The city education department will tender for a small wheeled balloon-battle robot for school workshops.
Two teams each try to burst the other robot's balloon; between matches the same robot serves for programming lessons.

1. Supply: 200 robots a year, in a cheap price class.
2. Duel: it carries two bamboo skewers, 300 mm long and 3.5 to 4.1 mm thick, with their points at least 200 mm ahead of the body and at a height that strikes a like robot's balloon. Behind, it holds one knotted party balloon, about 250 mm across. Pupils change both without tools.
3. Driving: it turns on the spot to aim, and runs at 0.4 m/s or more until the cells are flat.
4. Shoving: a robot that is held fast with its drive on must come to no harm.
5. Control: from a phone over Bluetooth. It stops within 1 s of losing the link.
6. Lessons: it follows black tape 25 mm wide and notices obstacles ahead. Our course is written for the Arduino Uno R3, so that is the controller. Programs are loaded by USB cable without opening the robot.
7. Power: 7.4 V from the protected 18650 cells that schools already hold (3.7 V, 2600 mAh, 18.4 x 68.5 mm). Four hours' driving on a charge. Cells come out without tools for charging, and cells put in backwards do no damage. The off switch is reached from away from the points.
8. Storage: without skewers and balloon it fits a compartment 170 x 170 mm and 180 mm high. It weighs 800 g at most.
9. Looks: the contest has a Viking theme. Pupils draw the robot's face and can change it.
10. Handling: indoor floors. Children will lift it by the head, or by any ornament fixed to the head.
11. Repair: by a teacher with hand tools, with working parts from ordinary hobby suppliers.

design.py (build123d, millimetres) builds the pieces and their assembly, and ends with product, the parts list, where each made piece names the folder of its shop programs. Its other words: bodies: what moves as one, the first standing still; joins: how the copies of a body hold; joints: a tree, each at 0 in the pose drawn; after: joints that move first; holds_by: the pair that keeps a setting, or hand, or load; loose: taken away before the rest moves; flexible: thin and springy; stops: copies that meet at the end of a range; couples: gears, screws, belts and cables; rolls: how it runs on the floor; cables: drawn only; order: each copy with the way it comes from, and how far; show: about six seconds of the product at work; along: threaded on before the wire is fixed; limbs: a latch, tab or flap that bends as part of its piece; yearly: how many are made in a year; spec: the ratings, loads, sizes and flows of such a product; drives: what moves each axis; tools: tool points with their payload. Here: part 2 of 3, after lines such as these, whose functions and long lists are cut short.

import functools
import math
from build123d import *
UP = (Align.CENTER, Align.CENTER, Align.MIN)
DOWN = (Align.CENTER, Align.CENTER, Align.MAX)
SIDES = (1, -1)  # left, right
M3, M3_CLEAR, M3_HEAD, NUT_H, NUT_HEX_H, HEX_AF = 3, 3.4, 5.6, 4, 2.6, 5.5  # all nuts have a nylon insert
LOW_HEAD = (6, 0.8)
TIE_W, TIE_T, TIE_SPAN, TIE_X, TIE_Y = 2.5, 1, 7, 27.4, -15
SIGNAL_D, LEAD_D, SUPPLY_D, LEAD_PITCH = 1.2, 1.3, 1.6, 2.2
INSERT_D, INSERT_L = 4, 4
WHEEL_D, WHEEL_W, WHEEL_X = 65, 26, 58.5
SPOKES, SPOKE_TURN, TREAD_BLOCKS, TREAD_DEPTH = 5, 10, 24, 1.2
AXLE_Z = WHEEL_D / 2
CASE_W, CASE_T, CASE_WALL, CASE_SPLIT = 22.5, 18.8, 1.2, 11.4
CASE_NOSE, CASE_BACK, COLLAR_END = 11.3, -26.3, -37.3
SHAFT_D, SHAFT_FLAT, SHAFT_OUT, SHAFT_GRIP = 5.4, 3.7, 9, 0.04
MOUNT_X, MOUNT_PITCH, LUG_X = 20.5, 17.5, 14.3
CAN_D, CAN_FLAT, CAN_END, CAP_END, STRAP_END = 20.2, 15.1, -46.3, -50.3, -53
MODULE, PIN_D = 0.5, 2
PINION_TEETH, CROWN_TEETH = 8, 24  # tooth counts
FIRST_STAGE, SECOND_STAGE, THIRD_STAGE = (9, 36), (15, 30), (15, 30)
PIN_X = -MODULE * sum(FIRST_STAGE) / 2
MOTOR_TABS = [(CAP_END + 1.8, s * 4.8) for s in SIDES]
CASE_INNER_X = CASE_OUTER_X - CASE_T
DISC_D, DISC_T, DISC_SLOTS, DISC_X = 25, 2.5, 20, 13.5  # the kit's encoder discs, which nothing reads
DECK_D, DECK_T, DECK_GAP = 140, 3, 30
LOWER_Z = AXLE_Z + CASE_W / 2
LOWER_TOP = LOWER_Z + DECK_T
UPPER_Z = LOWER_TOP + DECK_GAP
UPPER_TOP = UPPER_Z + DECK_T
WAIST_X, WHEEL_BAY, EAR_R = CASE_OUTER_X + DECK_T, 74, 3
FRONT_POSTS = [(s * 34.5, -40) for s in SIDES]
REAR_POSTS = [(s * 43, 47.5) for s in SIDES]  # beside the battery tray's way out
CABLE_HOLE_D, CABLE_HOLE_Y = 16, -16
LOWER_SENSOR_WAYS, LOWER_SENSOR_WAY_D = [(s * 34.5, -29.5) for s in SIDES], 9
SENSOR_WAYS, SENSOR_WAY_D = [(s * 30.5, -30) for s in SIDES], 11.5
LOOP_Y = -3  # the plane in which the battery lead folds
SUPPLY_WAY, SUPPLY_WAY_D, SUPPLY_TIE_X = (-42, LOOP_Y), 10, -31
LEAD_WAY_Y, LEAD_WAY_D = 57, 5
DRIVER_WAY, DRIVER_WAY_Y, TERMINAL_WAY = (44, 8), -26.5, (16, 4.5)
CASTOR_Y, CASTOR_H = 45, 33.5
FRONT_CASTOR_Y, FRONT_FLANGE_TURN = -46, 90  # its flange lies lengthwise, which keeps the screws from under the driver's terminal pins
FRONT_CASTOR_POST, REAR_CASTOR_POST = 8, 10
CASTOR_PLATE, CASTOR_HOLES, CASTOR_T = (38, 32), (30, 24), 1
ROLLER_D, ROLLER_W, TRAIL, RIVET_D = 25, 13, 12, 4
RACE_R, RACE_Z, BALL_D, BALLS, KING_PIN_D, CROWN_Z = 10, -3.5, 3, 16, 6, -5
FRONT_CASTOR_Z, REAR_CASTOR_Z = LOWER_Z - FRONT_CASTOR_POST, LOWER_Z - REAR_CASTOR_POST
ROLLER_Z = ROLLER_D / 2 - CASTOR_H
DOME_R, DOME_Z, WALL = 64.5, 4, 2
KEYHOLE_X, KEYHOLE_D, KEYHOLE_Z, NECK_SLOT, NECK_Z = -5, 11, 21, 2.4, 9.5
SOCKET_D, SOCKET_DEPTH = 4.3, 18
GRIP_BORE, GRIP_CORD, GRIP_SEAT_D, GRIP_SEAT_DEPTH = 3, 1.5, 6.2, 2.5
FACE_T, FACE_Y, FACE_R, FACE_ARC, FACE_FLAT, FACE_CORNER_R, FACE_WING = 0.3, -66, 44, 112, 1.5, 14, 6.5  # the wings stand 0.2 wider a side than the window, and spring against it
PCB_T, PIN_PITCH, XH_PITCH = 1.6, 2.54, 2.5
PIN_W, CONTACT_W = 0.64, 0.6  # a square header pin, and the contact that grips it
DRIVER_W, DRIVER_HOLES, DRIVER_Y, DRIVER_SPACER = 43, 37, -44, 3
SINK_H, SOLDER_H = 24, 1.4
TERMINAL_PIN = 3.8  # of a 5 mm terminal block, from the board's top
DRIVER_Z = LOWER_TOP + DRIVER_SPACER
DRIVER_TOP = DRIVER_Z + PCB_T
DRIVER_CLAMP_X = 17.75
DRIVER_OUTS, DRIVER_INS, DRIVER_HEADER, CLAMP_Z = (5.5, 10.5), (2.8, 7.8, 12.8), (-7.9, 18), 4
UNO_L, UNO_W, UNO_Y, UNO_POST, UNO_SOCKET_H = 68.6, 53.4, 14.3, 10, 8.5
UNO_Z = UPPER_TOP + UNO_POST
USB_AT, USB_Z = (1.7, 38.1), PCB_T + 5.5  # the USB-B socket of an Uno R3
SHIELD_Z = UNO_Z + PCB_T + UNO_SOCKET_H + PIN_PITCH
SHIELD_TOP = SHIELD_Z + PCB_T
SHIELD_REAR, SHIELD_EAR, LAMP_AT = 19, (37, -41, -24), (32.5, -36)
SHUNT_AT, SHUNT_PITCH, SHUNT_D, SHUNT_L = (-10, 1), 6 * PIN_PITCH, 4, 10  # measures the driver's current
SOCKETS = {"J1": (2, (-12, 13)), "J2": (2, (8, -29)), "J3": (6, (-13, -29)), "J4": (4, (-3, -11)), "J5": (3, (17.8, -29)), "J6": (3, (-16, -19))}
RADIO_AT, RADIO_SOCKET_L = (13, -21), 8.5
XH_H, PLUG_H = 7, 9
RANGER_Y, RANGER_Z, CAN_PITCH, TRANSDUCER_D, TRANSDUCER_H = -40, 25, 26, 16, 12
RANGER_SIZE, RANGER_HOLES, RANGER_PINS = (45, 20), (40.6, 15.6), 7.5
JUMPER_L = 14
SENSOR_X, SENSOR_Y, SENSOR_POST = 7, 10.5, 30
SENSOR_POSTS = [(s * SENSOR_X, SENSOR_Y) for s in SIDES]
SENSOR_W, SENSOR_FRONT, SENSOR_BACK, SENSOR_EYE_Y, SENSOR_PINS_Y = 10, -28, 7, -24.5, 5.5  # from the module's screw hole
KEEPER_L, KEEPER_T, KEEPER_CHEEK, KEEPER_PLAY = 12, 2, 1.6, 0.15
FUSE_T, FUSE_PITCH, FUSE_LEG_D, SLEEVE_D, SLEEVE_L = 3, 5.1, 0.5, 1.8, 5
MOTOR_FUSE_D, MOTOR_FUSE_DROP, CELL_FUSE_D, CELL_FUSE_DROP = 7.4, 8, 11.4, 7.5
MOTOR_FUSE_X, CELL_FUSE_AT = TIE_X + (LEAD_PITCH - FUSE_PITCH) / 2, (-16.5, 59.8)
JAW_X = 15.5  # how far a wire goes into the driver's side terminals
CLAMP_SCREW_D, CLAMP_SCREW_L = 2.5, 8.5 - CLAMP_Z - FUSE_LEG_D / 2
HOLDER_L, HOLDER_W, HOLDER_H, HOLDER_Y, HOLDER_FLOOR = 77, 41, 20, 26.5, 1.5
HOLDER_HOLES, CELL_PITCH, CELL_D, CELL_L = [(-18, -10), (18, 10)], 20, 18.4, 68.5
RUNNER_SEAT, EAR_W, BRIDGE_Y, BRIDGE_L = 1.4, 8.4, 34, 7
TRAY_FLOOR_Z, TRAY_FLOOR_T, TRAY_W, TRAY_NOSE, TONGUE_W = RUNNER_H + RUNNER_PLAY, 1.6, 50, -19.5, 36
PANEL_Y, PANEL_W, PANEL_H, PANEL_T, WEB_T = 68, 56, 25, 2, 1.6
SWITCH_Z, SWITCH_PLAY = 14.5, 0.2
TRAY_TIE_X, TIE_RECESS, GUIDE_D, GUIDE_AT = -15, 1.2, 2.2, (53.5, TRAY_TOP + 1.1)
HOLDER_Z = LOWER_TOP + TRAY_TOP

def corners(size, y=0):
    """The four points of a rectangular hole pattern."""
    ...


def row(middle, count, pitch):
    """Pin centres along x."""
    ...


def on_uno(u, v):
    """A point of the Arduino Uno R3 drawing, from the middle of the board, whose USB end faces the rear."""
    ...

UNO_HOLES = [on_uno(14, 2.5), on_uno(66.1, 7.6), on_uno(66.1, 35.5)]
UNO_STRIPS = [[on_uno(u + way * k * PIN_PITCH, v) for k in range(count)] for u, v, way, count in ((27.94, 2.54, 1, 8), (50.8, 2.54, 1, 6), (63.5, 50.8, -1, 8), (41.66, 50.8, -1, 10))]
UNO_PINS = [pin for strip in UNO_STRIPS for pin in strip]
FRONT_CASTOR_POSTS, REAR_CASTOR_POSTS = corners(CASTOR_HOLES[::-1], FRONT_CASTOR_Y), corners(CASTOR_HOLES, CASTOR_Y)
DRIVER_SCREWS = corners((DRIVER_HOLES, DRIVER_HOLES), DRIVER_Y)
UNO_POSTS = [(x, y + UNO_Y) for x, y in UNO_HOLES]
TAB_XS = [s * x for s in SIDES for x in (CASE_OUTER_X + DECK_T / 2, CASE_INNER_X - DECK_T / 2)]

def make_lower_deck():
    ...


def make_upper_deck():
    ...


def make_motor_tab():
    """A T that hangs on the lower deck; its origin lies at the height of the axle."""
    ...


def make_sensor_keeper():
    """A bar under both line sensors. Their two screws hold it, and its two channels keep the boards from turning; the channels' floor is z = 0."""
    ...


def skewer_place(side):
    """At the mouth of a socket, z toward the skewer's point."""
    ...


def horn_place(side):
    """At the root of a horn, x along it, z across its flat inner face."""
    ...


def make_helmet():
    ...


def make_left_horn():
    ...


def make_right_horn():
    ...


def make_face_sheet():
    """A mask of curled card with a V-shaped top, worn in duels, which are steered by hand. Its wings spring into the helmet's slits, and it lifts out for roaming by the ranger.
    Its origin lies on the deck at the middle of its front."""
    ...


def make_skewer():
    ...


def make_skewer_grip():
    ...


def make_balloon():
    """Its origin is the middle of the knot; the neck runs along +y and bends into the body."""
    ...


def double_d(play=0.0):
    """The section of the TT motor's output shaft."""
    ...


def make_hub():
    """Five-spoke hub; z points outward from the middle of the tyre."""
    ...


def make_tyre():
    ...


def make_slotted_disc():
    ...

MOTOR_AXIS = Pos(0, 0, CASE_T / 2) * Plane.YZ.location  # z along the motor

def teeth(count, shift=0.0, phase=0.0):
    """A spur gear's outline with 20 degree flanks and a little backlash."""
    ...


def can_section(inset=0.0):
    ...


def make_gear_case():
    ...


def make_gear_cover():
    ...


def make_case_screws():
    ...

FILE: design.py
@functools.cache
def make_gear_pin():
    with BuildPart() as pin:
        with Locations((PIN_X, 0, 0.6)):
            Cylinder(PIN_D / 2, CASE_T - 1.2, align=UP)
    return pin.part


def compound_gear(layers, bore):
    """Gears on one bore: the outline of each, and the heights between which it lies."""
    with BuildPart() as gear:
        for outline, low, high in layers:
            extrude(Pos(0, 0, low) * outline, amount=high - low, dir=(0, 0, 1))
        Cylinder(bore / 2, CASE_T, align=UP, mode=Mode.SUBTRACT)
    return gear.part


@functools.cache
def make_crown_gear():
    pitch, pitch_z = MODULE * CROWN_TEETH / 2, CASE_T / 2 - MODULE * PINION_TEETH / 2
    with BuildPart() as tooth:
        with BuildSketch(Plane.YZ.offset(pitch - 0.3)):
            Polygon((-0.5, pitch_z - 0.7), (0.5, pitch_z - 0.7), (0.1, pitch_z + 0.4), (-0.1, pitch_z + 0.4), align=None)
        extrude(amount=1.1)
    with BuildPart() as crown:
        with Locations((0, 0, 4.8)):
            Cylinder(pitch + 1, pitch_z - 0.7 - 4.8, align=UP)
        with PolarLocations(0, CROWN_TEETH, start_angle=180 / CROWN_TEETH):
            add(tooth.part)
        extrude(Pos(0, 0, 6) * teeth(FIRST_STAGE[0], 0.35), amount=6.1, dir=(0, 0, 1))
        Cylinder(PIN_D / 2 + 0.04, CASE_T, align=UP, mode=Mode.SUBTRACT)
    return crown.part


@functools.cache
def make_second_gear():
    """Runs loose on the output shaft."""
    return compound_gear([(teeth(FIRST_STAGE[1], -0.35, 180 / FIRST_STAGE[1]), 8.3, 10.3), (teeth(SECOND_STAGE[0], 0.2), 10.3, 14.2)], SHAFT_D + 0.08)


@functools.cache
def make_third_gear():
    return compound_gear([(teeth(SECOND_STAGE[1], -0.2), 12.2, 14), (teeth(THIRD_STAGE[0], 0.2), 14, 16.8)], PIN_D + 0.08)


@functools.cache
def make_output_shaft():
    with BuildPart() as shaft:
        with BuildSketch(Plane.XY.offset(-SHAFT_OUT)):
            add(double_d())
        extrude(amount=CASE_T + 2 * SHAFT_OUT)
        with Locations((0, 0, -0.5)):
            Cylinder(SHAFT_D / 2, CASE_T + 1, align=UP)
        extrude(Pos(0, 0, 14.3) * teeth(THIRD_STAGE[1], -0.2, 180 / THIRD_STAGE[1]), amount=2.2, dir=(0, 0, 1))
    return shaft.part


# The motor's own pieces lie along z, at the heights that they have along the gearbox's x.

@functools.cache
def make_motor_can():
    with BuildPart() as can:
        with BuildSketch(Plane.XY.offset(CAN_END)):
            add(can_section())
        extrude(amount=CASE_BACK - CAN_END)
        with BuildSketch(Plane.XY.offset(CAN_END)):
            add(can_section(0.6))
        extrude(amount=CASE_BACK - CAN_END - 0.6, mode=Mode.SUBTRACT)
        with Locations((0, 0, CASE_BACK)):
            Cylinder(3.05, 1.7, align=UP)  # front bush
        Cylinder(1.03, -CAN_END, align=DOWN, mode=Mode.SUBTRACT)
    return can.part


@functools.cache
def make_motor_magnets():
    with BuildPart() as magnets:
        with BuildSketch(Plane.XY.offset(CAN_END + 4.5)):
            add(can_section(0.6))
            Circle(6.8, mode=Mode.SUBTRACT)
            Rectangle(7.6, CAN_D, mode=Mode.SUBTRACT)
        extrude(amount=12)
    return magnets.part


@functools.cache
def make_motor_cap():
    with BuildPart() as cap:
        with BuildSketch(Plane.XY.offset(CAP_END)):
            add(can_section())
        extrude(amount=CAN_END - CAP_END)
        fillet(cap.edges().group_by(Axis.Z)[0], 1)
        with BuildSketch(Plane.XY.offset(CAP_END + 1)):
            add(can_section(1.2))
        extrude(amount=4, mode=Mode.SUBTRACT)
        with Locations((0, 0, CAP_END)):
            Cylinder(4.8, CAP_END - STRAP_END - 0.8, align=DOWN)  # rear bush
        with Locations((0, 0, CAP_END - 1.4)):
            Cylinder(1.03, 4, align=UP, mode=Mode.SUBTRACT)
        with Locations(*[(y, -CAN_FLAT / 2, z) for z, y in MOTOR_TABS]):
            Box(2, 3, 0.3, mode=Mode.SUBTRACT)
    return cap.part


@functools.cache
def make_motor_brush():
    """A leaf that bears on the commutator and ends outside in a solder tab."""
    z, y = MOTOR_TABS[0]
    with BuildPart() as brush:
        with Locations((y, -CAN_FLAT / 2, z)):
            Box(2, 4.4, 0.3)
        with Locations(((y + 2.05) / 2, -CAN_FLAT / 2 + 2.1, z)):
            Box(y - 2.05, 0.2, 1.6)
        with Locations((2.15, -CAN_FLAT / 2 + 2, z)):
            Box(0.2, 7.5, 1.6, align=(Align.CENTER, Align.MIN, Align.CENTER))
    return brush.part


@functools.cache
def make_second_motor_brush():
    with BuildPart() as brush:
        add(make_motor_brush().mirror(Plane.YZ))
    return brush.part


@functools.cache
def make_motor_rotor():
    crown_x, core = PIN_X - MODULE * CROWN_TEETH / 2, CAN_END + 6.5
    with BuildPart() as rotor:
        with Locations((0, 0, CAP_END - 1.3)):
            Cylinder(1, crown_x - CAP_END + 1.3, align=UP)
        with BuildSketch(Plane.XY.offset(core)):  # three laminated poles
            Circle(6.4)
            Circle(5.4, mode=Mode.SUBTRACT)
            with PolarLocations(6, 3, start_angle=60):
                Rectangle(3, 2, mode=Mode.SUBTRACT)
            with PolarLocations(3, 3):
                Rectangle(6, 1.8)
        extrude(amount=8.5)
        with Locations((0, 0, core + 4.25)):  # windings
            with PolarLocations(3.3, 3):
                Box(3, 4.2, 12)
        with Locations((0, 0, CAP_END + 1.1)):
            Cylinder(2, 4.5, align=UP)  # commutator
        with Locations((0, 0, CASE_BACK - 0.7)):
            Cylinder(1.8, 2, align=DOWN)  # thrust collar
        extrude(Pos(0, 0, crown_x - 3.5) * teeth(PINION_TEETH, 0, -90), amount=4.5, dir=(0, 0, 1))
    return rotor.part


@functools.cache
def make_suppressor():
    """A disc capacitor with a leg on each solder tab, bent round behind the motor, away from the castor."""
    (z, spread), side, reach, inward = MOTOR_TABS[0], -CAN_FLAT / 2 - 0.8, 7, -CAN_FLAT / 2 + 2
    with BuildPart() as capacitor:
        with Locations(Location((0, inward, z - reach), (90, 0, 0))):
            Cylinder(2.2, 2)
        fillet(capacitor.edges().filter_by(GeomType.CIRCLE), 0.8)
        with BuildLine():
            leg = [(spread, side, z - 0.15), (spread, side, z - 3), (spread, inward, z - reach)]
            FilletPolyline(*leg, *[(-x, y, along) for x, y, along in reversed(leg)], radius=1)
        with BuildSketch(Plane(leg[0])):
            Circle(0.25)
        sweep()
    return capacitor.part


def fuse(d, drop, reach, sleeve_outward):
    """A radial resettable fuse, its disc on the origin. One leg is bent to -x and reaches its terminal; a lead is soldered to the other under a sleeve."""
    x = FUSE_PITCH / 2
    splice = Plane((x + 3, 0, -drop), z_dir=(1, 0, 0)) if sleeve_outward else Plane((x, 0, 3 - drop), z_dir=(0, 0, -1))
    bent_legs = [[(-x, 0, 0), (-x, 0, -drop), (-reach, 0, -drop)]]
    if sleeve_outward:
        bent_legs.append([(x, 0, 0), (x, 0, -drop), tuple(splice.origin)])
    with BuildPart() as part:
        Cylinder(d / 2, FUSE_T, rotation=(90, 0, 0))
        fillet(part.edges().filter_by(GeomType.CIRCLE), 1)
        for leg in bent_legs:
            with BuildLine():
                FilletPolyline(*leg, radius=1)
            with BuildSketch(Plane(leg[0])):
                Circle(FUSE_LEG_D / 2)
            sweep()
        with Locations(splice):
            Cylinder(SLEEVE_D / 2, SLEEVE_L, align=UP)
            if not sleeve_outward:
                Cylinder(FUSE_LEG_D / 2, drop - 3, align=DOWN)
    return part.part


@functools.cache
def make_motor_fuse():
    return fuse(MOTOR_FUSE_D, MOTOR_FUSE_DROP, MOTOR_FUSE_X - JAW_X, False)


@functools.cache
def make_motor_strap():
    inside, hook = CAN_FLAT / 2 + 1, CASE_BACK - 5
    with BuildPart() as strap:
        with BuildSketch(Plane.XZ):
            with Locations((STRAP_END + 30, CASE_T / 2)):
                RectangleRounded(60, 2 * inside + 1.6, 3.8)
                RectangleRounded(58.4, 2 * inside, 3, mode=Mode.SUBTRACT)
            with Locations((hook + 3, CASE_T / 2)):
                Rectangle(60, 30, align=(Align.MIN, Align.CENTER), mode=Mode.SUBTRACT)
        extrude(amount=2.7, both=True)
        with Locations((hook, 0, CASE_T / 2)):
            Box(2.1, 3.2, 30, mode=Mode.SUBTRACT)
    return strap.part


# ---------------------------------------------------------------- castors: the flange's top is z = 0, the roller trails at +y

def ball_track():
    return Pos(0, 0, RACE_Z) * Solid.make_torus(RACE_R, BALL_D / 2 + 0.04)


@functools.cache
def make_castor_flange():
    with BuildPart() as flange:
        with BuildSketch():
            RectangleRounded(*CASTOR_PLATE, 4)
            with Locations(*corners(CASTOR_HOLES)):
                Circle(M3_CLEAR / 2 + 0.1, mode=Mode.SUBTRACT)
        extrude(amount=-CASTOR_T)
        with Locations((0, 0, -CASTOR_T)):
            Cone(RACE_R + 2.2, RACE_R + 3.2, 1.7, align=DOWN)  # upper race
            Cylinder(KING_PIN_D / 2, 5.3, align=DOWN)
        with Locations((0, 0, CROWN_Z - CASTOR_T - 0.1)):
            Cone(4, 5, 1.2, align=DOWN)  # the king pin's riveted head
        Cone(6.5, 8, 1.6, align=DOWN, mode=Mode.SUBTRACT)
        add(ball_track(), mode=Mode.SUBTRACT)
    return flange.part


@functools.cache
def make_castor_balls():
    with BuildPart() as balls:
        with Locations((0, 0, RACE_Z)):
            with PolarLocations(RACE_R, BALLS):
                Sphere(BALL_D / 2)
    return balls.part


@functools.cache
def make_castor_fork():
    inside = ROLLER_W / 2 + 1
    with BuildPart() as fork:
        with BuildSketch(Plane.YZ):  # legs
            Polygon((-9, CROWN_Z), (-7, CROWN_Z - 5), (TRAIL - 3, ROLLER_Z - 2.6), (TRAIL + 4, ROLLER_Z), (9.5, CROWN_Z), align=None)
            with Locations((TRAIL, ROLLER_Z)):
                Circle(4)
        extrude(amount=inside + CASTOR_T, both=True)
        Box(2 * inside, 60, 60, mode=Mode.SUBTRACT)
        with Locations((0, 0, CROWN_Z - CASTOR_T)):  # crown with the lower race
            Cylinder(RACE_R + 3.4, 2.2, align=UP)
        with Locations((0, 0, CROWN_Z)):
            Cylinder(RACE_R - 2, 2, align=UP, mode=Mode.SUBTRACT)
        Cylinder(KING_PIN_D / 2 + 0.1, 20, mode=Mode.SUBTRACT)
        add(ball_track(), mode=Mode.SUBTRACT)
        with Locations(Location((0, TRAIL, ROLLER_Z), (0, 90, 0))):  # axle rivet
            Cylinder(RIVET_D / 2, 2 * inside + 2)
            with Locations(*[(0, 0, s * (inside + CASTOR_T + 0.4)) for s in SIDES]):
                Cylinder(3, 0.8)
    return fork.part


@functools.cache
def make_castor_roller():
    with BuildPart() as roller:
        Cylinder(ROLLER_D / 2, ROLLER_W)
        fillet(roller.edges().filter_by(GeomType.CIRCLE), 2.5)
        with Locations(*[(0, 0, s * ROLLER_W / 2) for s in SIDES]):
            Cylinder(ROLLER_D / 2 - 3.5, 6, mode=Mode.SUBTRACT)
        Cylinder(4, ROLLER_W + 1.6)
        Cylinder(RIVET_D / 2 + 0.1, 2 * ROLLER_W, mode=Mode.SUBTRACT)
    return roller.part


# ---------------------------------------------------------------- boards

SHIELD_DRILL = 1
SHIELD_HOLES = UNO_PINS + row(RADIO_AT, 6, PIN_PITCH) + row(LAMP_AT, 2, PIN_PITCH) + row(SHUNT_AT, 2, SHUNT_PITCH) + [p for poles, middle in SOCKETS.values() for p in row(middle, poles, XH_PITCH)]
SHIELD_OUTLINE = [(-UNO_W / 2, -UNO_L / 2), (UNO_W / 2 - 3, -UNO_L / 2), (UNO_W / 2 - 3, SHIELD_EAR[1]), (SHIELD_EAR[0], SHIELD_EAR[1]), (SHIELD_EAR[0], SHIELD_EAR[2]), (UNO_W / 2, SHIELD_EAR[2]), (UNO_W / 2, SHIELD_REAR), (-UNO_W / 2, SHIELD_REAR)]
SHIELD_CORNER_R = 1.5


@functools.cache
def make_shield():
    """Plug-on board for an Arduino Uno R3, with an ear under which the lamp hangs, in view through the window while the face sheet is off."""
    with BuildPart() as shield:
        with BuildSketch() as plan:
            Polygon(*SHIELD_OUTLINE, align=None)
            fillet(plan.vertices(), SHIELD_CORNER_R)
            with Locations(*SHIELD_HOLES):
                Circle(SHIELD_DRILL / 2, mode=Mode.SUBTRACT)
        extrude(amount=PCB_T)
    return shield.part


def blocks(*boxes):
    """Plain parts on a board: x, y and z of the middle of each one's foot, then its length, width and height."""
    with BuildPart() as parts:
        add([Solid.make_box(length, width, height, Plane((x - length / 2, y - width / 2, z))) for x, y, z, length, width, height in boxes])
    return parts.part


def strip_blocks(z, height):
    return [(strip[0][0], (strip[0][1] + strip[-1][1]) / 2, z, PIN_PITCH, PIN_PITCH * len(strip), height) for strip in UNO_STRIPS]


def pins(points, z, height, width=PIN_W):
    return [(x, y, z, width, width, height) for x, y in points]


@functools.cache
def make_header_pins():
    return blocks(*pins(UNO_PINS, -PIN_PITCH - 6, 11.5))


@functools.cache
def make_header_bars():
    with BuildPart() as bars:
        add(blocks(*strip_blocks(-PIN_PITCH, PIN_PITCH)))
        add(make_header_pins(), mode=Mode.SUBTRACT)
    return bars.part


@functools.cache
def make_controller_board():
    outline = [(0, 0), (66, 0), (66, 2.5), (UNO_L, 5.1), (UNO_L, 37.8), (66, 40.4), (66, 51.9), (64.5, UNO_W), (0, UNO_W)]
    with BuildPart() as board:
        with BuildSketch():
            Polygon(*[on_uno(*p) for p in outline], align=None)
            with Locations(*UNO_HOLES):
                Circle(1.6, mode=Mode.SUBTRACT)
        extrude(amount=PCB_T)
    return board.part


@functools.cache
def make_controller_sockets():
    """Header sockets, processor, supply jack, regulator and USB bridge."""
    with BuildPart() as parts:
        add(blocks(*strip_blocks(PCB_T, UNO_SOCKET_H), (*on_uno(46.5, 16.5), PCB_T, 10, 35.5, 7), (*on_uno(4.5, 7.8), PCB_T, 9, 12.6, 10.8), (*on_uno(8, 17.5), PCB_T, 6.5, 3.5, 1.6), (*on_uno(20, 34.5), PCB_T, 5, 5, 1)))
        add(blocks(*pins(UNO_PINS, PCB_T + 2, UNO_SOCKET_H, CONTACT_W)), mode=Mode.SUBTRACT)
        with Locations(Location((*on_uno(-1.8, 7.8), PCB_T + 6.3), (90, 0, 0))):
            Cylinder(3.2, 9, align=UP, mode=Mode.SUBTRACT)
    return parts.part


@functools.cache
def make_controller_metalwork():
    """USB-B socket, crystal and capacitors."""
    with BuildPart() as parts:
        add(blocks((*on_uno(*USB_AT), PCB_T, 12, 16, 10.9), (*on_uno(19, 26), PCB_T, 4.5, 11, 3.5)))
        add(blocks((*on_uno(USB_AT[0] - 4, USB_AT[1]), USB_Z - 3.9, 8.5, 8, 7.8)), mode=Mode.SUBTRACT)
        with Locations(*[(*on_uno(u, 9.5), PCB_T) for u in (18, 25)]):
            Cylinder(3.15, 5.5, align=UP)
    return parts.part


@functools.cache
def make_socket(poles):
    """JST XH socket; two slots in one side wall key the plug."""
    span = (poles - 1) * XH_PITCH
    with BuildPart() as socket:
        add(blocks((0, 0, 0, span + 4.9, 5.75, XH_H)))
        add(blocks((0, 0, 1.5, span + 3.3, 4.1, XH_H), *[(s * span / 2, -2.5, 3, 1, 2, XH_H) for s in SIDES]), mode=Mode.SUBTRACT)
        add(blocks(*pins(row((0, 0), poles, XH_PITCH), -3.4, 9.4)))
    return socket.part


@functools.cache
def make_plug(poles):
    span = (poles - 1) * XH_PITCH
    with BuildPart() as plug:
        add(blocks((0, 0, 1.5, span + 3.3, 4.1, PLUG_H - 1.5), (0, 0, PLUG_H - 1, span + 4.8, 4.1, 1), *[(s * span / 2, -2.3, 3.2, 0.8, 0.7, PLUG_H - 3.2) for s in SIDES]))
        add(blocks(*pins(row((0, 0), poles, XH_PITCH), 1.5, 5, CONTACT_W)), mode=Mode.SUBTRACT)
    return plug.part


@functools.cache
def make_jumper_plug(poles):
    """Crimp housing for a 2.54 mm pin header; its mouth is z = 0."""
    with BuildPart() as plug:
        add(blocks((0, 0, 0, poles * PIN_PITCH, PIN_PITCH, JUMPER_L)))
        add(blocks(*pins(row((0, 0), poles, PIN_PITCH), 0, 7, CONTACT_W)), mode=Mode.SUBTRACT)
    return plug.part


def header(middle, poles, z):
    return [(*middle, z, poles * PIN_PITCH, PIN_PITCH, PIN_PITCH), *pins(row(middle, poles, PIN_PITCH), z + PIN_PITCH, 6)]


def angled_header(edge, poles, z):
    """Pins that point over a board's edge at y = edge."""
    return [(0, edge - PIN_PITCH / 2, z, poles * PIN_PITCH, PIN_PITCH, PIN_PITCH), *[(x, y, z + (PIN_PITCH - PIN_W) / 2, PIN_W, 6, PIN_W) for x, y in row((0, edge + 3), poles, PIN_PITCH)]]


@functools.cache
def make_lamp():
    with BuildPart() as lamp:
        Cylinder(2.5, 8.6, align=UP)
        fillet(lamp.edges().group_by(Axis.Z)[-1], 2.4)
        Cylinder(2.9, 1, align=UP)
        add(blocks(*pins(row((0, 0), 2, PIN_PITCH), -3, 3, 0.5)))
    return lamp.part


@functools.cache
def make_shunt():
    """Axial resistor that lies on the shield, its legs bent down."""
    legs = row((0, 0), 2, SHUNT_PITCH)
    with BuildPart() as shunt:
        with Locations(Location((0, 0, SHUNT_D / 2), (0, 90, 0))):
            Cylinder(SHUNT_D / 2, SHUNT_L)
        with Locations(*legs):
            Cone(0.9, 0.4, 0.8, align=UP)  # solder joints
        add(blocks((0, 0, SHUNT_D / 2 - 0.3, SHUNT_PITCH + 0.6, 0.6, 0.6), *pins(legs, -3, SHUNT_D / 2 + 3.3, 0.6)))
    return shunt.part


RADIO_PIN_Z = 2.6


@functools.cache
def make_radio_socket():
    """Angled six-way socket that opens toward +y."""
    line = row((0, 0), 6, PIN_PITCH)
    with BuildPart() as socket:
        add(blocks((0, 1.5 + RADIO_SOCKET_L / 2, 0, 6 * PIN_PITCH, RADIO_SOCKET_L, RADIO_PIN_Z + 1.3), *pins(line, -3, RADIO_PIN_Z + 3.3), *[(x, 0.8, RADIO_PIN_Z - 0.3, PIN_W, 1.6, 0.6) for x, _ in line]))
        add(blocks(*[(x, RADIO_SOCKET_L - 1.5, RADIO_PIN_Z - CONTACT_W / 2, CONTACT_W, 7, CONTACT_W) for x, _ in line]), mode=Mode.SUBTRACT)
    return socket.part


@functools.cache
def make_radio():
    """HC-05 on its carrier; y = 0 is the socket's mouth."""
    z = RADIO_PIN_Z + PIN_PITCH / 2
    return blocks((0, PIN_PITCH / 2, z - PIN_PITCH, 6 * PIN_PITCH, PIN_PITCH, PIN_PITCH), *[(x, -3, RADIO_PIN_Z - PIN_W / 2, PIN_W, 6, PIN_W) for x, _ in row((0, 0), 6, PIN_PITCH)],
                  (0, 18.5, z, 16, 37, 1.2), (0, 22.5, z + 1.2, 13, 27, 0.8), (0, 15, z + 2, 8, 8, 1), (0, 25, z + 2, 6, 6, 1))


OUT_CLAMPS, IN_CLAMPS = [(s * DRIVER_CLAMP_X, y) for s in SIDES for y in DRIVER_OUTS], [(x, DRIVER_CLAMP_X) for x in DRIVER_INS]


@functools.cache
def make_driver_board():
    with BuildPart() as board:
        with BuildSketch():
            RectangleRounded(DRIVER_W, DRIVER_W, 2)
            with Locations(*corners((DRIVER_HOLES, DRIVER_HOLES))):
                Circle(1.6, mode=Mode.SUBTRACT)
        extrude(amount=PCB_T)
        with Locations(*OUT_CLAMPS, *IN_CLAMPS):
            Cone(0.5, 1.2, SOLDER_H, align=DOWN)  # solder joints
            Cylinder(0.5, TERMINAL_PIN - PCB_T, align=DOWN)
    return board.part


@functools.cache
def make_driver_heat_sink():
    return blocks((0, -8, PCB_T, 23, 3, SINK_H), *[(x, -15.5, PCB_T, 1.2, 12, SINK_H) for x, _ in row((0, 0), 6, 4.36)])


@functools.cache
def make_driver_chips():
    """The L298N against its heat sink, the freewheel diodes, and the regulator and its jumper."""
    diodes = [(s * 17, y, PCB_T, 5.5, 2.7, 2.3) for s in SIDES for y in (-11, -7.5, -4, -0.5)]
    return blocks((0, -4.25, PCB_T + 4, 20, 4.5, 10.5), *diodes, (-5, 3.3, PCB_T, 6.5, 5, 2.3), (8, 10.5, PCB_T, 5, PIN_PITCH, 8.5))


@functools.cache
def make_driver_metalwork():
    """The terminals' slotted screws, and the L298N's legs, tab and screw."""
    with BuildPart() as parts:
        with Locations(*[(x, y, PCB_T + 8.5) for x, y in OUT_CLAMPS + IN_CLAMPS]):
            Cylinder(1.7, 1.2, align=UP)
            Cylinder(CLAMP_SCREW_D / 2, CLAMP_SCREW_L, align=DOWN)
            with Locations((0, 0, 1.2)):
                Box(4, 0.6, 1.2, mode=Mode.SUBTRACT)
        add(blocks((0, -5.7, PCB_T + 14.5, 20, 1.6, 7), *[(x, -2.3 - 2.5 * (k % 2), PCB_T, 0.7, 0.5, 4) for k, (x, _) in enumerate(row((0, 0), 15, PIN_PITCH / 2))]))
        add(Location((0, -4.9, PCB_T + 18.3), (-90, 0, 0)) * pan_head(M3_HEAD, 2))
    return parts.part


@functools.cache
def make_driver_terminals():
    """The screw terminals and the signal header."""
    with BuildPart() as terminals:
        add(blocks(*[(x, y, PCB_T, 7.5, 5, 10) for x, y in OUT_CLAMPS], *[(x, y, PCB_T, 5, 7.5, 10) for x, y in IN_CLAMPS], *header(DRIVER_HEADER, 6, PCB_T)))
        with Locations(*[(x, y, PCB_T + 10) for x, y in OUT_CLAMPS + IN_CLAMPS]):
            Cylinder(1.8, 1.5, align=DOWN, mode=Mode.SUBTRACT)
            Cylinder(CLAMP_SCREW_D / 2, 1.5 + CLAMP_SCREW_L, align=DOWN, mode=Mode.SUBTRACT)
        add(blocks(*[(math.copysign(20, x), y, PCB_T + CLAMP_Z - 1.5, 3, 3, 3) for x, y in OUT_CLAMPS], *[(x, 20, PCB_T + CLAMP_Z - 1.5, 3, 3, 3) for x, _ in IN_CLAMPS]), mode=Mode.SUBTRACT)
        with Locations(*[Location((s * JAW_X, DRIVER_OUTS[0], PCB_T + CLAMP_Z), (0, s * 90, 0)) for s in SIDES]):
            Cylinder(FUSE_LEG_D / 2, 4, align=UP, mode=Mode.SUBTRACT)  # the screw bears on a fuse's leg here
    return terminals.part


@functools.cache
def make_driver_capacitors():
    with BuildPart() as capacitors:
        with Locations((8, 3.5, PCB_T), (-5, 10.5, PCB_T)):
            Cylinder(4, 10, align=UP)
        fillet(capacitors.edges().group_by(Axis.Z)[-1], 0.6)
    return capacitors.part


@functools.cache
def make_ranger_board():
    """HC-SR04, its angled pins uppermost, which read GND, Echo, Trig, Vcc from -x; the transducers stand on z = 0 and the chips lie behind."""
    with BuildPart() as board:
        with BuildSketch():
            Rectangle(*RANGER_SIZE)
            with Locations(*corners(RANGER_HOLES)):
                Circle(1, mode=Mode.SUBTRACT)
        extrude(amount=-PCB_T)
        add(blocks(*[(x, -1, -PCB_T - 1.5, 4, 9, 1.5) for x in (-13, 0, 13)]))
        add(Rot(0, 180, 0) * blocks(*angled_header(RANGER_SIZE[1] / 2, 4, PCB_T)))
        with Locations(*row((0, RANGER_PINS), 4, PIN_PITCH)):
            Cone(1, 0.4, SOLDER_H, align=UP)  # solder joints
    return board.part


@functools.cache
def make_ranger_transducers():
    with BuildPart() as cans:
        with Locations(*[(s * CAN_PITCH / 2, 0) for s in SIDES]):
            Cylinder(TRANSDUCER_D / 2, TRANSDUCER_H, align=UP)
            with Locations((0, 0, TRANSDUCER_H)):
                Cylinder(TRANSDUCER_D / 2 - 1.5, 1.5, align=DOWN, mode=Mode.SUBTRACT)
        with BuildSketch():  # crystal
            with Locations((0, -7.7)):
                SlotOverall(10, 4)
        extrude(amount=3.5)
    return cans.part


@functools.cache
def make_line_sensor():
    """TCRT5000 module, 35 x 10, with its eye at one end and its pins at the other; they are upright, as angled ones would reach the rear castor.
    Its screw hole is the origin and the board's top is z = 0."""
    with BuildPart() as sensor:
        add(blocks((0, (SENSOR_FRONT + SENSOR_BACK) / 2, -PCB_T, SENSOR_W, SENSOR_BACK - SENSOR_FRONT, PCB_T), (0, SENSOR_EYE_Y, -PCB_T - 6, 10.2, 5.8, 6),
                   (0, -11, 0, 6.8, 6.8, 4.8), (0, -18, 0, 5, 4, 1.5), *header((0, SENSOR_PINS_Y), 3, 0)))
        with Locations(*[(s * 2.6, SENSOR_EYE_Y, -PCB_T - 6) for s in SIDES]):
            Cylinder(1.5, 1, align=DOWN)
        Cylinder(1.6, 2 * PCB_T, mode=Mode.SUBTRACT)
    return sensor.part


# ---------------------------------------------------------------- supply

CELL_Z = HOLDER_FLOOR + CELL_D / 2
CELL_PLUS_X = HOLDER_L / 2 - 2.6
HOLDER_LIP = [(9.4, 11.6), (8.5, 14.3), (9.4, 18)]  # sideways from a cell's middle, and up from the holder's underside
HOLDER_LUGS = [(1.7 - HOLDER_L / 2, s * CELL_PITCH / 2) for s in SIDES]  # plus at the rear, minus in front


@functools.cache
def make_cell_holder():
    with BuildPart() as holder:
        Box(HOLDER_L, HOLDER_W, HOLDER_H, align=UP)
        fillet(holder.edges().filter_by(Axis.Z), 1)
        with Locations((0, 0, HOLDER_FLOOR)):
            Box(HOLDER_L - 3, HOLDER_W - 2.2, HOLDER_H, align=UP, mode=Mode.SUBTRACT)
        with Locations((0, 0, HOLDER_FLOOR)):  # divider
            Box(HOLDER_L - 12, 1.2, HOLDER_LIP[-1][1] - HOLDER_FLOOR, align=UP)
        with BuildSketch(Plane.YZ):  # lips that the cells snap under
            with Locations(*[(s * CELL_PITCH / 2, 0) for s in SIDES]):
                Polygon(*HOLDER_LIP, align=None)
                Polygon(*[(-y, z) for y, z in reversed(HOLDER_LIP)], align=None)
        extrude(amount=HOLDER_L / 2 - 6, both=True)
        with Locations((0, 0, HOLDER_H / 2 + 2)):  # room for fingers
            Box(HOLDER_L / 2, 2 * HOLDER_W, HOLDER_H, align=UP, mode=Mode.SUBTRACT)
        with Locations(*HOLDER_HOLES):
            Cylinder(1.6, HOLDER_FLOOR, align=UP, mode=Mode.SUBTRACT)
        with Locations(*HOLDER_LUGS):
            Box(0.4, 2, HOLDER_FLOOR, align=UP, mode=Mode.SUBTRACT)
    return holder.part


@functools.cache
def make_cell_contacts():
    wall = HOLDER_L / 2 - 1.7
    with BuildPart() as contacts:
        add(blocks((wall, 0, 5, 0.4, 35, 12), *[(x, y, 5, 0.4, 15, 12) for x, y in HOLDER_LUGS], *[(x, y, -1.5, 0.4, 2, 7) for x, y in HOLDER_LUGS]))
        for s in SIDES:
            with Locations(Location((s * CELL_PLUS_X, -s * CELL_PITCH / 2, CELL_Z), (0, s * 90, 0))):
                Cylinder(3, wall - CELL_PLUS_X, align=UP)
            with Locations(Location((-s * wall, -s * CELL_PITCH / 2, CELL_Z), (0, s * 90, 0))):
                length = wall + CELL_PLUS_X - CELL_L + 0.3
                Cone(5.6, 3.4, length, align=UP)
                Cone(4.9, 2.7, length, align=UP, mode=Mode.SUBTRACT)
    return contacts.part


@functools.cache
def make_cell():
    with BuildPart() as cell:
        Cylinder(CELL_D / 2, CELL_L - 1.2, align=UP)
        chamfer(cell.edges().filter_by(GeomType.CIRCLE), 0.4)
        Cylinder(3.3, CELL_L, align=UP)
    return cell.part


# Rocker switch 21 x 15, to its data sheet
SWITCH_L = 21  # rim length, in front of the panel
SWITCH_W = 15  # rim width
SWITCH_RIM = 2  # rim thickness
SWITCH_CUT_L = 19.2  # cut-out length
SWITCH_CUT_W = 13  # cut-out width
SWITCH_PANEL_MIN = 0.8  # thinnest panel
SWITCH_PANEL_MAX = 2.5  # thickest panel
SWITCH_DEPTH = 12.5  # body depth behind the panel's front, without the tabs
SWITCH_TILT = 10  # tilt of the rocker to either side
SWITCH_TAB_W = 4.8  # width of the push-on tabs
SWITCH_TAB_L = 7.5  # length of the tabs
SWITCH_TABS = [[0, 0], [7, 0]]  # tabs' places, x and y


@functools.cache
def make_cell_fuse():
    reach = -CELL_FUSE_AT[0] - SWITCH_TABS[1][0] - 0.4
    with BuildPart() as part:
        add(fuse(CELL_FUSE_D, CELL_FUSE_DROP, reach, True))
        with Locations(Location((-reach, 0, -CELL_FUSE_DROP), (0, 90, 0))):
            Cone(1.8, 0.4, SOLDER_H, align=UP)  # solder joint on the switch's tab
    return part.part


def make_switch_housing():
    with BuildPart() as housing:
        with Locations((0, 0, SWITCH_RIM / 2)):
            Box(SWITCH_L, SWITCH_W, SWITCH_RIM)
        fillet(housing.edges().filter_by(Axis.Z), 1)
        chamfer(housing.faces().sort_by(Axis.Z)[-1].edges(), 0.5)
        with Locations((0, 0, -SWITCH_DEPTH / 2)):
            Box(SWITCH_CUT_L - 0.3, SWITCH_CUT_W - 0.3, SWITCH_DEPTH)
        with BuildSketch(Plane.XZ):  # snap wedges at both ends; their slopes take every panel thickness
            end = SWITCH_CUT_L / 2 - 0.2
            Polygon((end, -SWITCH_PANEL_MIN), (end + 0.75, -SWITCH_PANEL_MAX - 0.4), (end, -SWITCH_DEPTH * 0.65), align=None)
            mirror(about=Plane.YZ)
        extrude(amount=SWITCH_CUT_W * 0.22, both=True)
        with Locations((0, 0, -2.5 - SWITCH_L / 10)):  # well for the rocker
            Box(SWITCH_CUT_L - 2.3, SWITCH_CUT_W - 1.7, SWITCH_L, align=(Align.CENTER, Align.CENTER, Align.MIN), mode=Mode.SUBTRACT)
        with Locations(Location((0, 0, SWITCH_RIM / 2), (90, 0, 0))):
            Cylinder(0.65, SWITCH_CUT_W - 0.8, mode=Mode.SUBTRACT)  # the rocker's pivots snap in here
        with Locations(*[(x, y, -SWITCH_DEPTH - SWITCH_TAB_L / 2) for x, y in SWITCH_TABS]):
            Box(0.8, SWITCH_TAB_W, SWITCH_TAB_L)
        with Locations(*[Location((x, y, -SWITCH_DEPTH - SWITCH_TAB_L * 0.6), (0, 90, 0)) for x, y in SWITCH_TABS]):
            Cylinder(SWITCH_TAB_W / 7, 2, mode=Mode.SUBTRACT)
    return housing.part


def make_switch_rocker():
    r, slope = SWITCH_CUT_L / 2 - 1.3, math.tan(math.radians(SWITCH_TILT))
    top = SWITCH_RIM / 2 + 0.3  # height of the V's bottom above the pivot
    with BuildPart() as level:
        with BuildSketch(Plane.XZ):
            Circle(r)
            Polygon((0, top), (r, top + r * slope), (r, -2), (-r, -2), (-r, top + r * slope), align=None, mode=Mode.INTERSECT)
        extrude(amount=SWITCH_CUT_W / 2 - 1, both=True)
        with Locations(Location((0, 0, 0), (90, 0, 0))):
            Cylinder(0.6, SWITCH_CUT_W - 0.9)
        with BuildSketch(Plane(Location((0.55 * r, 0, top + 0.55 * r * slope), (0, -SWITCH_TILT, 0)))):
            Rectangle(r * 0.4, 0.6)  # I: on
        extrude(amount=-0.2, mode=Mode.SUBTRACT)
        with BuildSketch(Plane(Location((-0.55 * r, 0, top + 0.55 * r * slope), (0, SWITCH_TILT, 0)))):
            Circle(r * 0.2)  # O: off
            Circle(r * 0.2 - 0.5, mode=Mode.SUBTRACT)
        extrude(amount=-0.2, mode=Mode.SUBTRACT)
    with BuildPart() as rocker:
        with Locations(Location((0, 0, SWITCH_RIM / 2), (0, -SWITCH_TILT, 0))):
            add(level.part)
    return rocker.part


# ---------------------------------------------------------------- fasteners

def pan_head(d, height):
    with BuildPart() as head:
        Cylinder(d / 2, height, align=UP)
        fillet(head.edges().group_by(Axis.Z)[-1], height * 0.55)
        with Locations((0, 0, height)):  # cross recess
            Box(d * 0.52, d * 0.13, height * 1.2, mode=Mode.SUBTRACT)
            Box(d * 0.13, d * 0.52, height * 1.2, mode=Mode.SUBTRACT)
    return head.part


@functools.cache
def make_screw(length, head=(M3_HEAD, 2.4)):
    with BuildPart() as screw:
        Cylinder(M3 / 2, length, align=DOWN)
        chamfer(screw.edges().group_by(Axis.Z)[0], 0.35)
        add(pan_head(*head))
    return screw.part


@functools.cache
def make_tapping_screw():
    with BuildPart() as screw:
        Cylinder(0.85, 6, align=DOWN)
        chamfer(screw.edges().group_by(Axis.Z)[0], 0.6)
        add(pan_head(3.2, 1.3))
    return screw.part


@functools.cache
def hexagon(length):
    with BuildPart() as bar:
        Cylinder(0.59 * HEX_AF, length, align=UP)
        chamfer(bar.edges().filter_by(GeomType.CIRCLE), 0.44)
        with BuildSketch():
            RegularPolygon(HEX_AF / 2, 6, major_radius=False, rotation=30)
        extrude(amount=length, mode=Mode.INTERSECT)
    return bar.part


@functools.cache
def make_nut():
    with BuildPart() as nut:
        Cylinder(HEX_AF / 2 - 0.1, NUT_H, align=UP)
        fillet(nut.edges().group_by(Axis.Z)[-1], 0.6)
        add(hexagon(NUT_HEX_H), rotation=(0, 0, 30))
        Cylinder(M3 / 2, NUT_H, align=UP, mode=Mode.SUBTRACT)
    return nut.part

@functools.cache
def make_standoff(length):
    with BuildPart() as standoff:
        add(hexagon(length))
        with Locations((0, 0, 0), (0, 0, length - min(8, length / 2))):
            Cylinder(M3 / 2, min(8, length / 2), align=UP, mode=Mode.SUBTRACT)
    return standoff.part


def sleeve(d, bore, length, align):
    with BuildPart() as ring:
        Cylinder(d / 2, length, align=align)
        Cylinder(bore / 2, length, align=align, mode=Mode.SUBTRACT)
    return ring.part


@functools.cache
def make_spacer():
    return sleeve(6, 3.2, DRIVER_SPACER, UP)


@functools.cache
def make_insert():
    return sleeve(INSERT_D, M3, INSERT_L, DOWN)


def closed_tie(lead, head_on_leads):
    """Drawn tight over two leads and through a deck, whose other face is z = 0."""
    height = DECK_T + lead
    with BuildPart() as tie:
        with BuildSketch(Plane.XZ):
            with Locations((0, height / 2)):
                RectangleRounded(TIE_SPAN + TIE_T, height + 2 * TIE_T, TIE_T + 0.5)
                RectangleRounded(TIE_SPAN - TIE_T, height, 0.5, mode=Mode.SUBTRACT)
        extrude(amount=TIE_W / 2, both=True)
        with Locations((0, 0, height * head_on_leads)):
            Box(5, 4.7, 3.6, align=UP if head_on_leads else DOWN)
    return tie.part


@functools.cache
def make_cable_tie():
    return closed_tie(LEAD_D, False)


@functools.cache
def make_supply_tie():
    return closed_tie(SUPPLY_D, True)


# ---------------------------------------------------------------- places

def at(points, z, flip=False):
    return [Location((x, y, z), (180 * flip, 0, 0)) for x, y in points]


def across(side, x, y=0, z=AXLE_Z):
    """On a line parallel to the axle, z pointing outward."""
    return Plane((side * x, y, z), (0, -1, 0), (side, 0, 0)).location


GEARBOXES = [across(s, CASE_INNER_X) for s in SIDES]
MOTORS = [place * MOTOR_AXIS for place in GEARBOXES]
WHEELS = [across(s, WHEEL_X) * Rot(0, 0, SPOKE_TURN) for s in SIDES]
MOUNTS = [(s, AXLE_Z + t * MOUNT_PITCH / 2) for s in SIDES for t in (1, -1)]
CASTOR_ENDS = [("front", 1, FRONT_CASTOR_Y, FRONT_CASTOR_Z), ("rear", 2, CASTOR_Y, REAR_CASTOR_Z)]  # name, number of the copies, y, z
CASTORS = [Pos(0, y, z) for _, _, y, z in CASTOR_ENDS]
FLANGES = [CASTORS[0] * Rot(0, 0, FRONT_FLANGE_TURN), CASTORS[1]]
ON_DECK = Pos(0, 0, UPPER_TOP)
DRIVER = Pos(0, DRIVER_Y, DRIVER_Z)
UNO = Pos(0, UNO_Y, UNO_Z)
ON_SHIELD = Pos(0, UNO_Y, SHIELD_TOP)
RANGER = Location((0, RANGER_Y, UPPER_TOP + RANGER_Z), (90, 0, 0))
SENSOR_Z = LOWER_Z - SENSOR_POST
HOLDER = Pos(0, HOLDER_Y, HOLDER_Z)
SENSORS = at(SENSOR_POSTS, SENSOR_Z)
SWITCH = Location((0, PANEL_Y, LOWER_TOP + SWITCH_Z), (-90, 0, 180))
CLAMP_LEVEL = DRIVER_TOP + CLAMP_Z
TRAY_TIE_Z = LOWER_TOP + TRAY_FLOOR_Z + TIE_RECESS
KNOT = (KEYHOLE_X, DOME_R - WALL - 4.7, UPPER_TOP + NECK_Z)


def sockets(poles):
    return [ON_SHIELD * Pos(*middle) for count, middle in SOCKETS.values() if count == poles]


# ---------------------------------------------------------------- wiring

PLUG_TOP = SHIELD_TOP + PLUG_H


def wire(d, colour, *corner_points, on_tray=0):
    """A wire along straight runs, with a bend of over three diameters at each corner; so many of its first points move with the tray."""
    points = [Vector(*p) for p in corner_points]
    bodies = ["tray" if k < on_tray else "frame" for k in range(len(points))]
    ways = [(b - a).normalized() for a, b in zip(points, points[1:])]
    through = [(bodies[0], points[0], ways[0])]
    for body, corner, before, after in zip(bodies[1:], points[1:], ways, ways[1:]):
        lead = 3.2 * d * math.tan(math.radians(before.get_angle(after)) / 2)
        lead = max(lead, 2)
        through += [(body, corner - before * lead, before), (body, corner + after * lead, after)]
    through.append((bodies[-1], points[-1], ways[-1]))
    return {"d": d, "finish": f"{colour} pvc", "through": [[body, [round(v, 2) for v in p], [round(v, 3) for v in way]] for body, p, way in through]}


def poles_of(socket):
    count, (x, y) = SOCKETS[socket]
    return row((x, y + UNO_Y), count, XH_PITCH)


def down_into(pole, height):
    return (*pole, PLUG_TOP + height), (*pole, PLUG_TOP)


def motor_leads():
    """From the solder tabs round behind the motor, clear of the castor's flange; up through the lower deck, and forward under the runner's bridge and a tie.
    The black lead ends in the driver's side terminal, and the red one on the fuse that stands in the other."""
    tab_y, tab_z, arch_z, flat_z = 0.3 - MOTOR_TABS[0][0], MOTOR_TABS[0][1] + 1, LOWER_TOP + 2.3, LOWER_TOP + LEAD_D / 2
    fuse_y, clamp_y = (DRIVER_Y + out for out in DRIVER_OUTS)
    red, black = TIE_X + LEAD_PITCH / 2, TIE_X - LEAD_PITCH / 2

    def run(z, lane):
        x, way_y = CASE_INNER_X + 0.4, LEAD_WAY_Y + (TIE_X - lane) / 2
        return [(x, tab_y, z), (x, tab_y + 4, z), (lane, way_y, z), (lane, way_y, arch_z), (lane, LEAD_WAY_Y - 9, arch_z), (lane, BRIDGE_Y + BRIDGE_L / 2 + 3, flat_z)]

    leads = [("red", [*run(AXLE_Z + tab_z, red), (red, fuse_y, flat_z), (red, fuse_y, CLAMP_LEVEL + 3 - SLEEVE_L)]),
             ("black", [*run(AXLE_Z - tab_z, black), (black, TIE_Y - 3.5, flat_z), (black, TIE_Y - 12, CLAMP_LEVEL), (black, clamp_y, CLAMP_LEVEL), (DRIVER_W / 2 - 3, clamp_y, CLAMP_LEVEL)])]
    return [wire(LEAD_D, colour, *[(s * x, y, z) for x, y, z in points]) for s in SIDES for colour, points in leads]


def supply_leads():
    """Cells, fuse and switch on the tray; a hairpin ahead of the holder, between a tie on the tray and one under the upper deck, which opens as the tray comes out; the shield; the driver."""
    (lug_x, plus_y), (_, minus_y) = [(x, y + HOLDER_Y) for x, y in HOLDER_LUGS]
    lug_z, low_z, high_z, fold_x = HOLDER_Z - SUPPLY_D / 2, TRAY_TIE_Z + DECK_T + SUPPLY_D / 2, UPPER_Z - SUPPLY_D / 2, 16
    tab_z, splice = LOWER_TOP + SWITCH_Z, (CELL_FUSE_AT[0] - FUSE_PITCH / 2 - 3 - SLEEVE_L, CELL_FUSE_AT[1] - CELL_FUSE_DROP)
    guide_y, guide_z, lane_x = GUIDE_AT[0], LOWER_TOP + GUIDE_AT[1], lug_x + 2.5
    clamp_y = DRIVER_Y + DRIVER_W / 2
    minus, plus = poles_of("J1")

    def loop(x, side, pole):
        y, way_x = LOOP_Y + side * (SUPPLY_D / 2 + 0.1), SUPPLY_WAY[0]
        return [(x, y, lug_z), (TRAY_TIE_X - 7, y, low_z), (fold_x, y, low_z), (fold_x, y, high_z), (way_x, y, high_z), (way_x, y, UPPER_TOP + 14), (SUPPLY_TIE_X, y + 4, PLUG_TOP + 8 + side),
                (pole[0], 14 + 3 * side, PLUG_TOP + 8 + side), *down_into(pole, 8 + side)]

    return [
        wire(SUPPLY_D, "red", (lug_x, plus_y + 1, lug_z), (lug_x, splice[1] + 1, lug_z), (splice[0] - 3, splice[1], tab_z), (*splice, tab_z), on_tray=4),
        wire(SUPPLY_D, "red", (0, guide_y, tab_z - SWITCH_TAB_W / 2 + 0.4), (0, guide_y, guide_z), (-TRAY_W / 2 - 1.5, guide_y, guide_z), (lane_x, guide_y, lug_z), *loop(lane_x, 1, plus), on_tray=6),
        wire(SUPPLY_D, "black", (lug_x, minus_y - 1, lug_z), *loop(lug_x, -1, minus), on_tray=3),
        *[wire(SUPPLY_D, colour, (x, clamp_y - 3, CLAMP_LEVEL), (x, clamp_y + 7.5, CLAMP_LEVEL), (x, clamp_y + 7.5, CLAMP_LEVEL + 11), (pole[0], DRIVER_WAY_Y, CLAMP_LEVEL + 11), (pole[0], DRIVER_WAY_Y, PLUG_TOP + 7), *down_into(pole, 7))
          for colour, x, pole in zip(("black", "red"), DRIVER_INS[1:], poles_of("J2"))],
    ]


def signal_leads():
    driver = [wire(SIGNAL_D, colour, (x, y, DRIVER_TOP + PIN_PITCH + JUMPER_L), (x, y, UPPER_TOP + 4), (pole[0], y, PLUG_TOP - 8), (pole[0], y, PLUG_TOP + 6), *down_into(pole, 6))
              for colour, (x, y), pole in zip(("brown", "orange", "yellow", "green", "blue", "grey"), row((DRIVER_HEADER[0], DRIVER_Y + DRIVER_HEADER[1]), 6, PIN_PITCH), poles_of("J3"))]
    ranger_z = UPPER_TOP + RANGER_Z + RANGER_SIZE[1] / 2 + JUMPER_L
    ranger = [wire(SIGNAL_D, colour, (x, y, ranger_z), (x, y, ranger_z + 4), (x, y + 14, ranger_z + 4), (pole[0], y + 31, PLUG_TOP + 7), *down_into(pole, 7))
              for colour, (x, y), pole in zip(("black", "green", "yellow", "red"), row((0, RANGER_Y + PCB_T + PIN_PITCH / 2), 4, PIN_PITCH), poles_of("J4"))]
    line, plug_z, pins_y = [], SENSOR_Z + PIN_PITCH + JUMPER_L, SENSOR_Y + SENSOR_PINS_Y
    for s, (low_x, low_y), (way_x, way_y), socket in zip(SIDES, LOWER_SENSOR_WAYS, SENSOR_WAYS, ("J5", "J6")):  # one over the other between the standoffs, outward ahead of the motors, and up through both decks
        for k, colour, pole in zip((-1, 0, 1), ("red", "black", "white"), poles_of(socket)):
            x, z, high_x = s * SENSOR_X + k * PIN_PITCH, plug_z + 5.5 + 1.5 * k * s, way_x + 2 * (k - s)
            line.append(wire(SIGNAL_D, colour, (x, pins_y, plug_z), (x, pins_y, z), (s * 1.2, pins_y - 4 + k * s, z), (s * 1.2, 4, z), (s * 9, CABLE_HOLE_Y, z), (low_x - 2 * k, low_y + k, z),
                             (low_x - 2 * k, low_y + k, LOWER_TOP + 5), (high_x, way_y + 2 * k, UPPER_Z - 5), (high_x, way_y + 2 * k, PLUG_TOP + 8.5), *down_into(pole, 8.5)))
    return driver + ranger + line


if __name__ == "__main__":
    assembly = Compound(children=[
        Pos(0, 0, LOWER_Z) * make_lower_deck(),  # Lower deck-1
        Pos(0, 0, UPPER_Z) * make_upper_deck(),  # Upper deck-1
        *[Pos(x - DECK_T / 2, MOUNT_X, AXLE_Z) * Plane.YZ.location * make_motor_tab() for x in TAB_XS],  # Motor tab
        ON_DECK * make_helmet(),  # Helmet-1
        ON_DECK * horn_place(1) * make_left_horn(),  # Left horn-1
        ON_DECK * horn_place(-1) * make_right_horn(),  # Right horn-1
        Pos(0, FACE_Y, UPPER_TOP) * make_face_sheet(),  # Face sheet-1
        *[ON_DECK * skewer_place(s) * Pos(0, 0, -SOCKET_DEPTH) * make_skewer() for s in SIDES],  # Skewer
        *[ON_DECK * skewer_place(s) * Pos(0, 0, GRIP_CORD / 2 - GRIP_SEAT_DEPTH) * make_skewer_grip() for s in SIDES],  # Skewer grip
        Pos(*KNOT) * make_balloon(),  # Balloon-1
        *[place * make_hub() for place in WHEELS],  # Hub
        *[place * make_tyre() for place in WHEELS],  # Tyre
        *[across(s, DISC_X) * make_slotted_disc() for s in SIDES],  # Slotted disc
        *[place * make_gear_case() for place in GEARBOXES],  # Gear case
        *[place * make_gear_cover() for place in GEARBOXES],  # Gear cover
        *[place * make_case_screws() for place in GEARBOXES],  # Case screws
        *[place * make_gear_pin() for place in GEARBOXES],  # Gear pin
        *[place * Pos(PIN_X, 0) * make_crown_gear() for place in GEARBOXES],  # Crown gear
        *[place * make_second_gear() for place in GEARBOXES],  # Second gear
        *[place * Pos(PIN_X, 0) * make_third_gear() for place in GEARBOXES],  # Third gear
        *[place * make_output_shaft() for place in GEARBOXES],  # Output shaft
        *[place * make_motor_strap() for place in GEARBOXES],  # Motor strap
        *[place * make_motor_can() for place in MOTORS],  # Motor can
        *[place * make_motor_magnets() for place in MOTORS],  # Motor magnets
        *[place * make_motor_cap() for place in MOTORS],  # Motor cap
        *[place * make_motor_brush() for place in MOTORS],  # Motor brush
        *[place * make_second_motor_brush() for place in MOTORS],  # Second motor brush
        *[place * make_motor_rotor() for place in MOTORS],  # Motor rotor
        *[place * make_suppressor() for place in MOTORS],  # Suppressor
        *[Location((s * MOTOR_FUSE_X, DRIVER_Y + DRIVER_OUTS[0], CLAMP_LEVEL + MOTOR_FUSE_DROP), (0, 0, 90 - s * 90)) * make_motor_fuse() for s in SIDES],  # Motor fuse
        *[Pos(s * TIE_X, TIE_Y, LOWER_Z) * make_cable_tie() for s in SIDES],  # Cable tie
        *[across(s, WAIST_X, MOUNT_X, z) * make_screw(30) for s, z in MOUNTS],  # Motor screw
        *[across(s, CASE_INNER_X - DECK_T, MOUNT_X, z) * Rot(180, 0, 0) * make_nut() for s, z in MOUNTS],  # Motor nut
        *[place * make_castor_flange() for place in FLANGES],  # Castor flange
        *[place * make_castor_balls() for place in CASTORS],  # Castor balls
        *[place * make_castor_fork() for place in CASTORS],  # Castor fork
        *[place * Location((0, TRAIL, ROLLER_Z), (0, 90, 0)) * make_castor_roller() for place in CASTORS],  # Castor roller
        *[place * make_standoff(FRONT_CASTOR_POST) for place in at(FRONT_CASTOR_POSTS, FRONT_CASTOR_Z)],  # Front castor standoff
        *[place * make_standoff(REAR_CASTOR_POST) for place in at(REAR_CASTOR_POSTS, REAR_CASTOR_Z)],  # Rear castor standoff
        *[place * make_screw(6, LOW_HEAD) for place in at(FRONT_CASTOR_POSTS, LOWER_TOP)],  # Front castor screw
        *[place * make_screw(8, LOW_HEAD) for place in at(REAR_CASTOR_POSTS, LOWER_TOP + RUNNER_SEAT)],  # Castor screw
        *[flange * place * make_screw(5) for flange in FLANGES for place in at(corners(CASTOR_HOLES), -CASTOR_T, True)],  # Flange screw
        *[place * make_standoff(DECK_GAP) for place in at(FRONT_POSTS + REAR_POSTS, LOWER_TOP)],  # Deck standoff
        *[place * make_screw(8) for place in at(FRONT_POSTS + REAR_POSTS, LOWER_Z, True) + at(FRONT_POSTS, UPPER_TOP)],  # Deck screw
        *[place * make_standoff(SENSOR_POST) for place in SENSORS],  # Sensor standoff
        *[place * make_screw(8, LOW_HEAD) for place in at(SENSOR_POSTS, LOWER_TOP)],  # Hanger screw
        *[place * make_line_sensor() for place in SENSORS],  # Line sensor
        Pos(0, SENSOR_Y, SENSOR_Z - PCB_T) * make_sensor_keeper(),  # Sensor keeper-1
        *[place * make_screw(10) for place in at(SENSOR_POSTS, SENSOR_Z - PCB_T - KEEPER_T, True)],  # Sensor screw
        *[place * Pos(0, SENSOR_PINS_Y, PIN_PITCH) * make_jumper_plug(3) for place in SENSORS],  # Sensor plug
        DRIVER * make_driver_board(),  # Driver board-1
        DRIVER * make_driver_heat_sink(),  # Driver heat sink-1
        DRIVER * make_driver_chips(),  # Driver chips-1
        DRIVER * make_driver_terminals(),  # Driver terminals-1
        DRIVER * make_driver_metalwork(),  # Driver metalwork-1
        DRIVER * make_driver_capacitors(),  # Driver capacitors-1
        DRIVER * Pos(*DRIVER_HEADER, PCB_T + PIN_PITCH) * make_jumper_plug(6),  # Driver plug-1
        *[place * make_spacer() for place in at(DRIVER_SCREWS, LOWER_TOP)],  # Driver spacer
        *[place * make_screw(12) for place in at(DRIVER_SCREWS, DRIVER_TOP)],  # Driver screw
        *[place * make_nut() for place in at(DRIVER_SCREWS, LOWER_Z, True)],  # Driver nut
        *[place * make_standoff(UNO_POST) for place in at(UNO_POSTS, UPPER_TOP)],  # Controller standoff
        *[place * make_screw(6) for place in at(UNO_POSTS, UPPER_Z, True) + at(UNO_POSTS, UNO_Z + PCB_T)],  # Controller screw
        UNO * make_controller_board(),  # Controller board-1
        UNO * make_controller_sockets(),  # Controller sockets-1
        UNO * make_controller_metalwork(),  # Controller metalwork-1
        Pos(0, UNO_Y, SHIELD_Z) * make_shield(),  # Shield-1
        Pos(0, UNO_Y, SHIELD_Z) * make_header_bars(),  # Header bars-1
        Pos(0, UNO_Y, SHIELD_Z) * make_header_pins(),  # Header pins-1
        *[place * make_socket(2) for place in sockets(2)],  # Two-way socket
        *[place * make_socket(3) for place in sockets(3)],  # Three-way socket
        *[place * make_socket(4) for place in sockets(4)],  # Four-way socket
        *[place * make_socket(6) for place in sockets(6)],  # Six-way socket
        *[place * make_plug(2) for place in sockets(2)],  # Two-way plug
        *[place * make_plug(3) for place in sockets(3)],  # Three-way plug
        *[place * make_plug(4) for place in sockets(4)],  # Four-way plug
        *[place * make_plug(6) for place in sockets(6)],  # Six-way plug
        ON_SHIELD * Location((*LAMP_AT, -PCB_T), (180, 0, 0)) * make_lamp(),  # Lamp-1
        ON_SHIELD * Pos(*SHUNT_AT) * make_shunt(),  # Shunt-1
        ON_SHIELD * Pos(*RADIO_AT) * make_radio_socket(),  # Radio socket-1
        ON_SHIELD * Pos(*RADIO_AT) * Pos(0, 1.5 + RADIO_SOCKET_L) * make_radio(),  # Radio-1
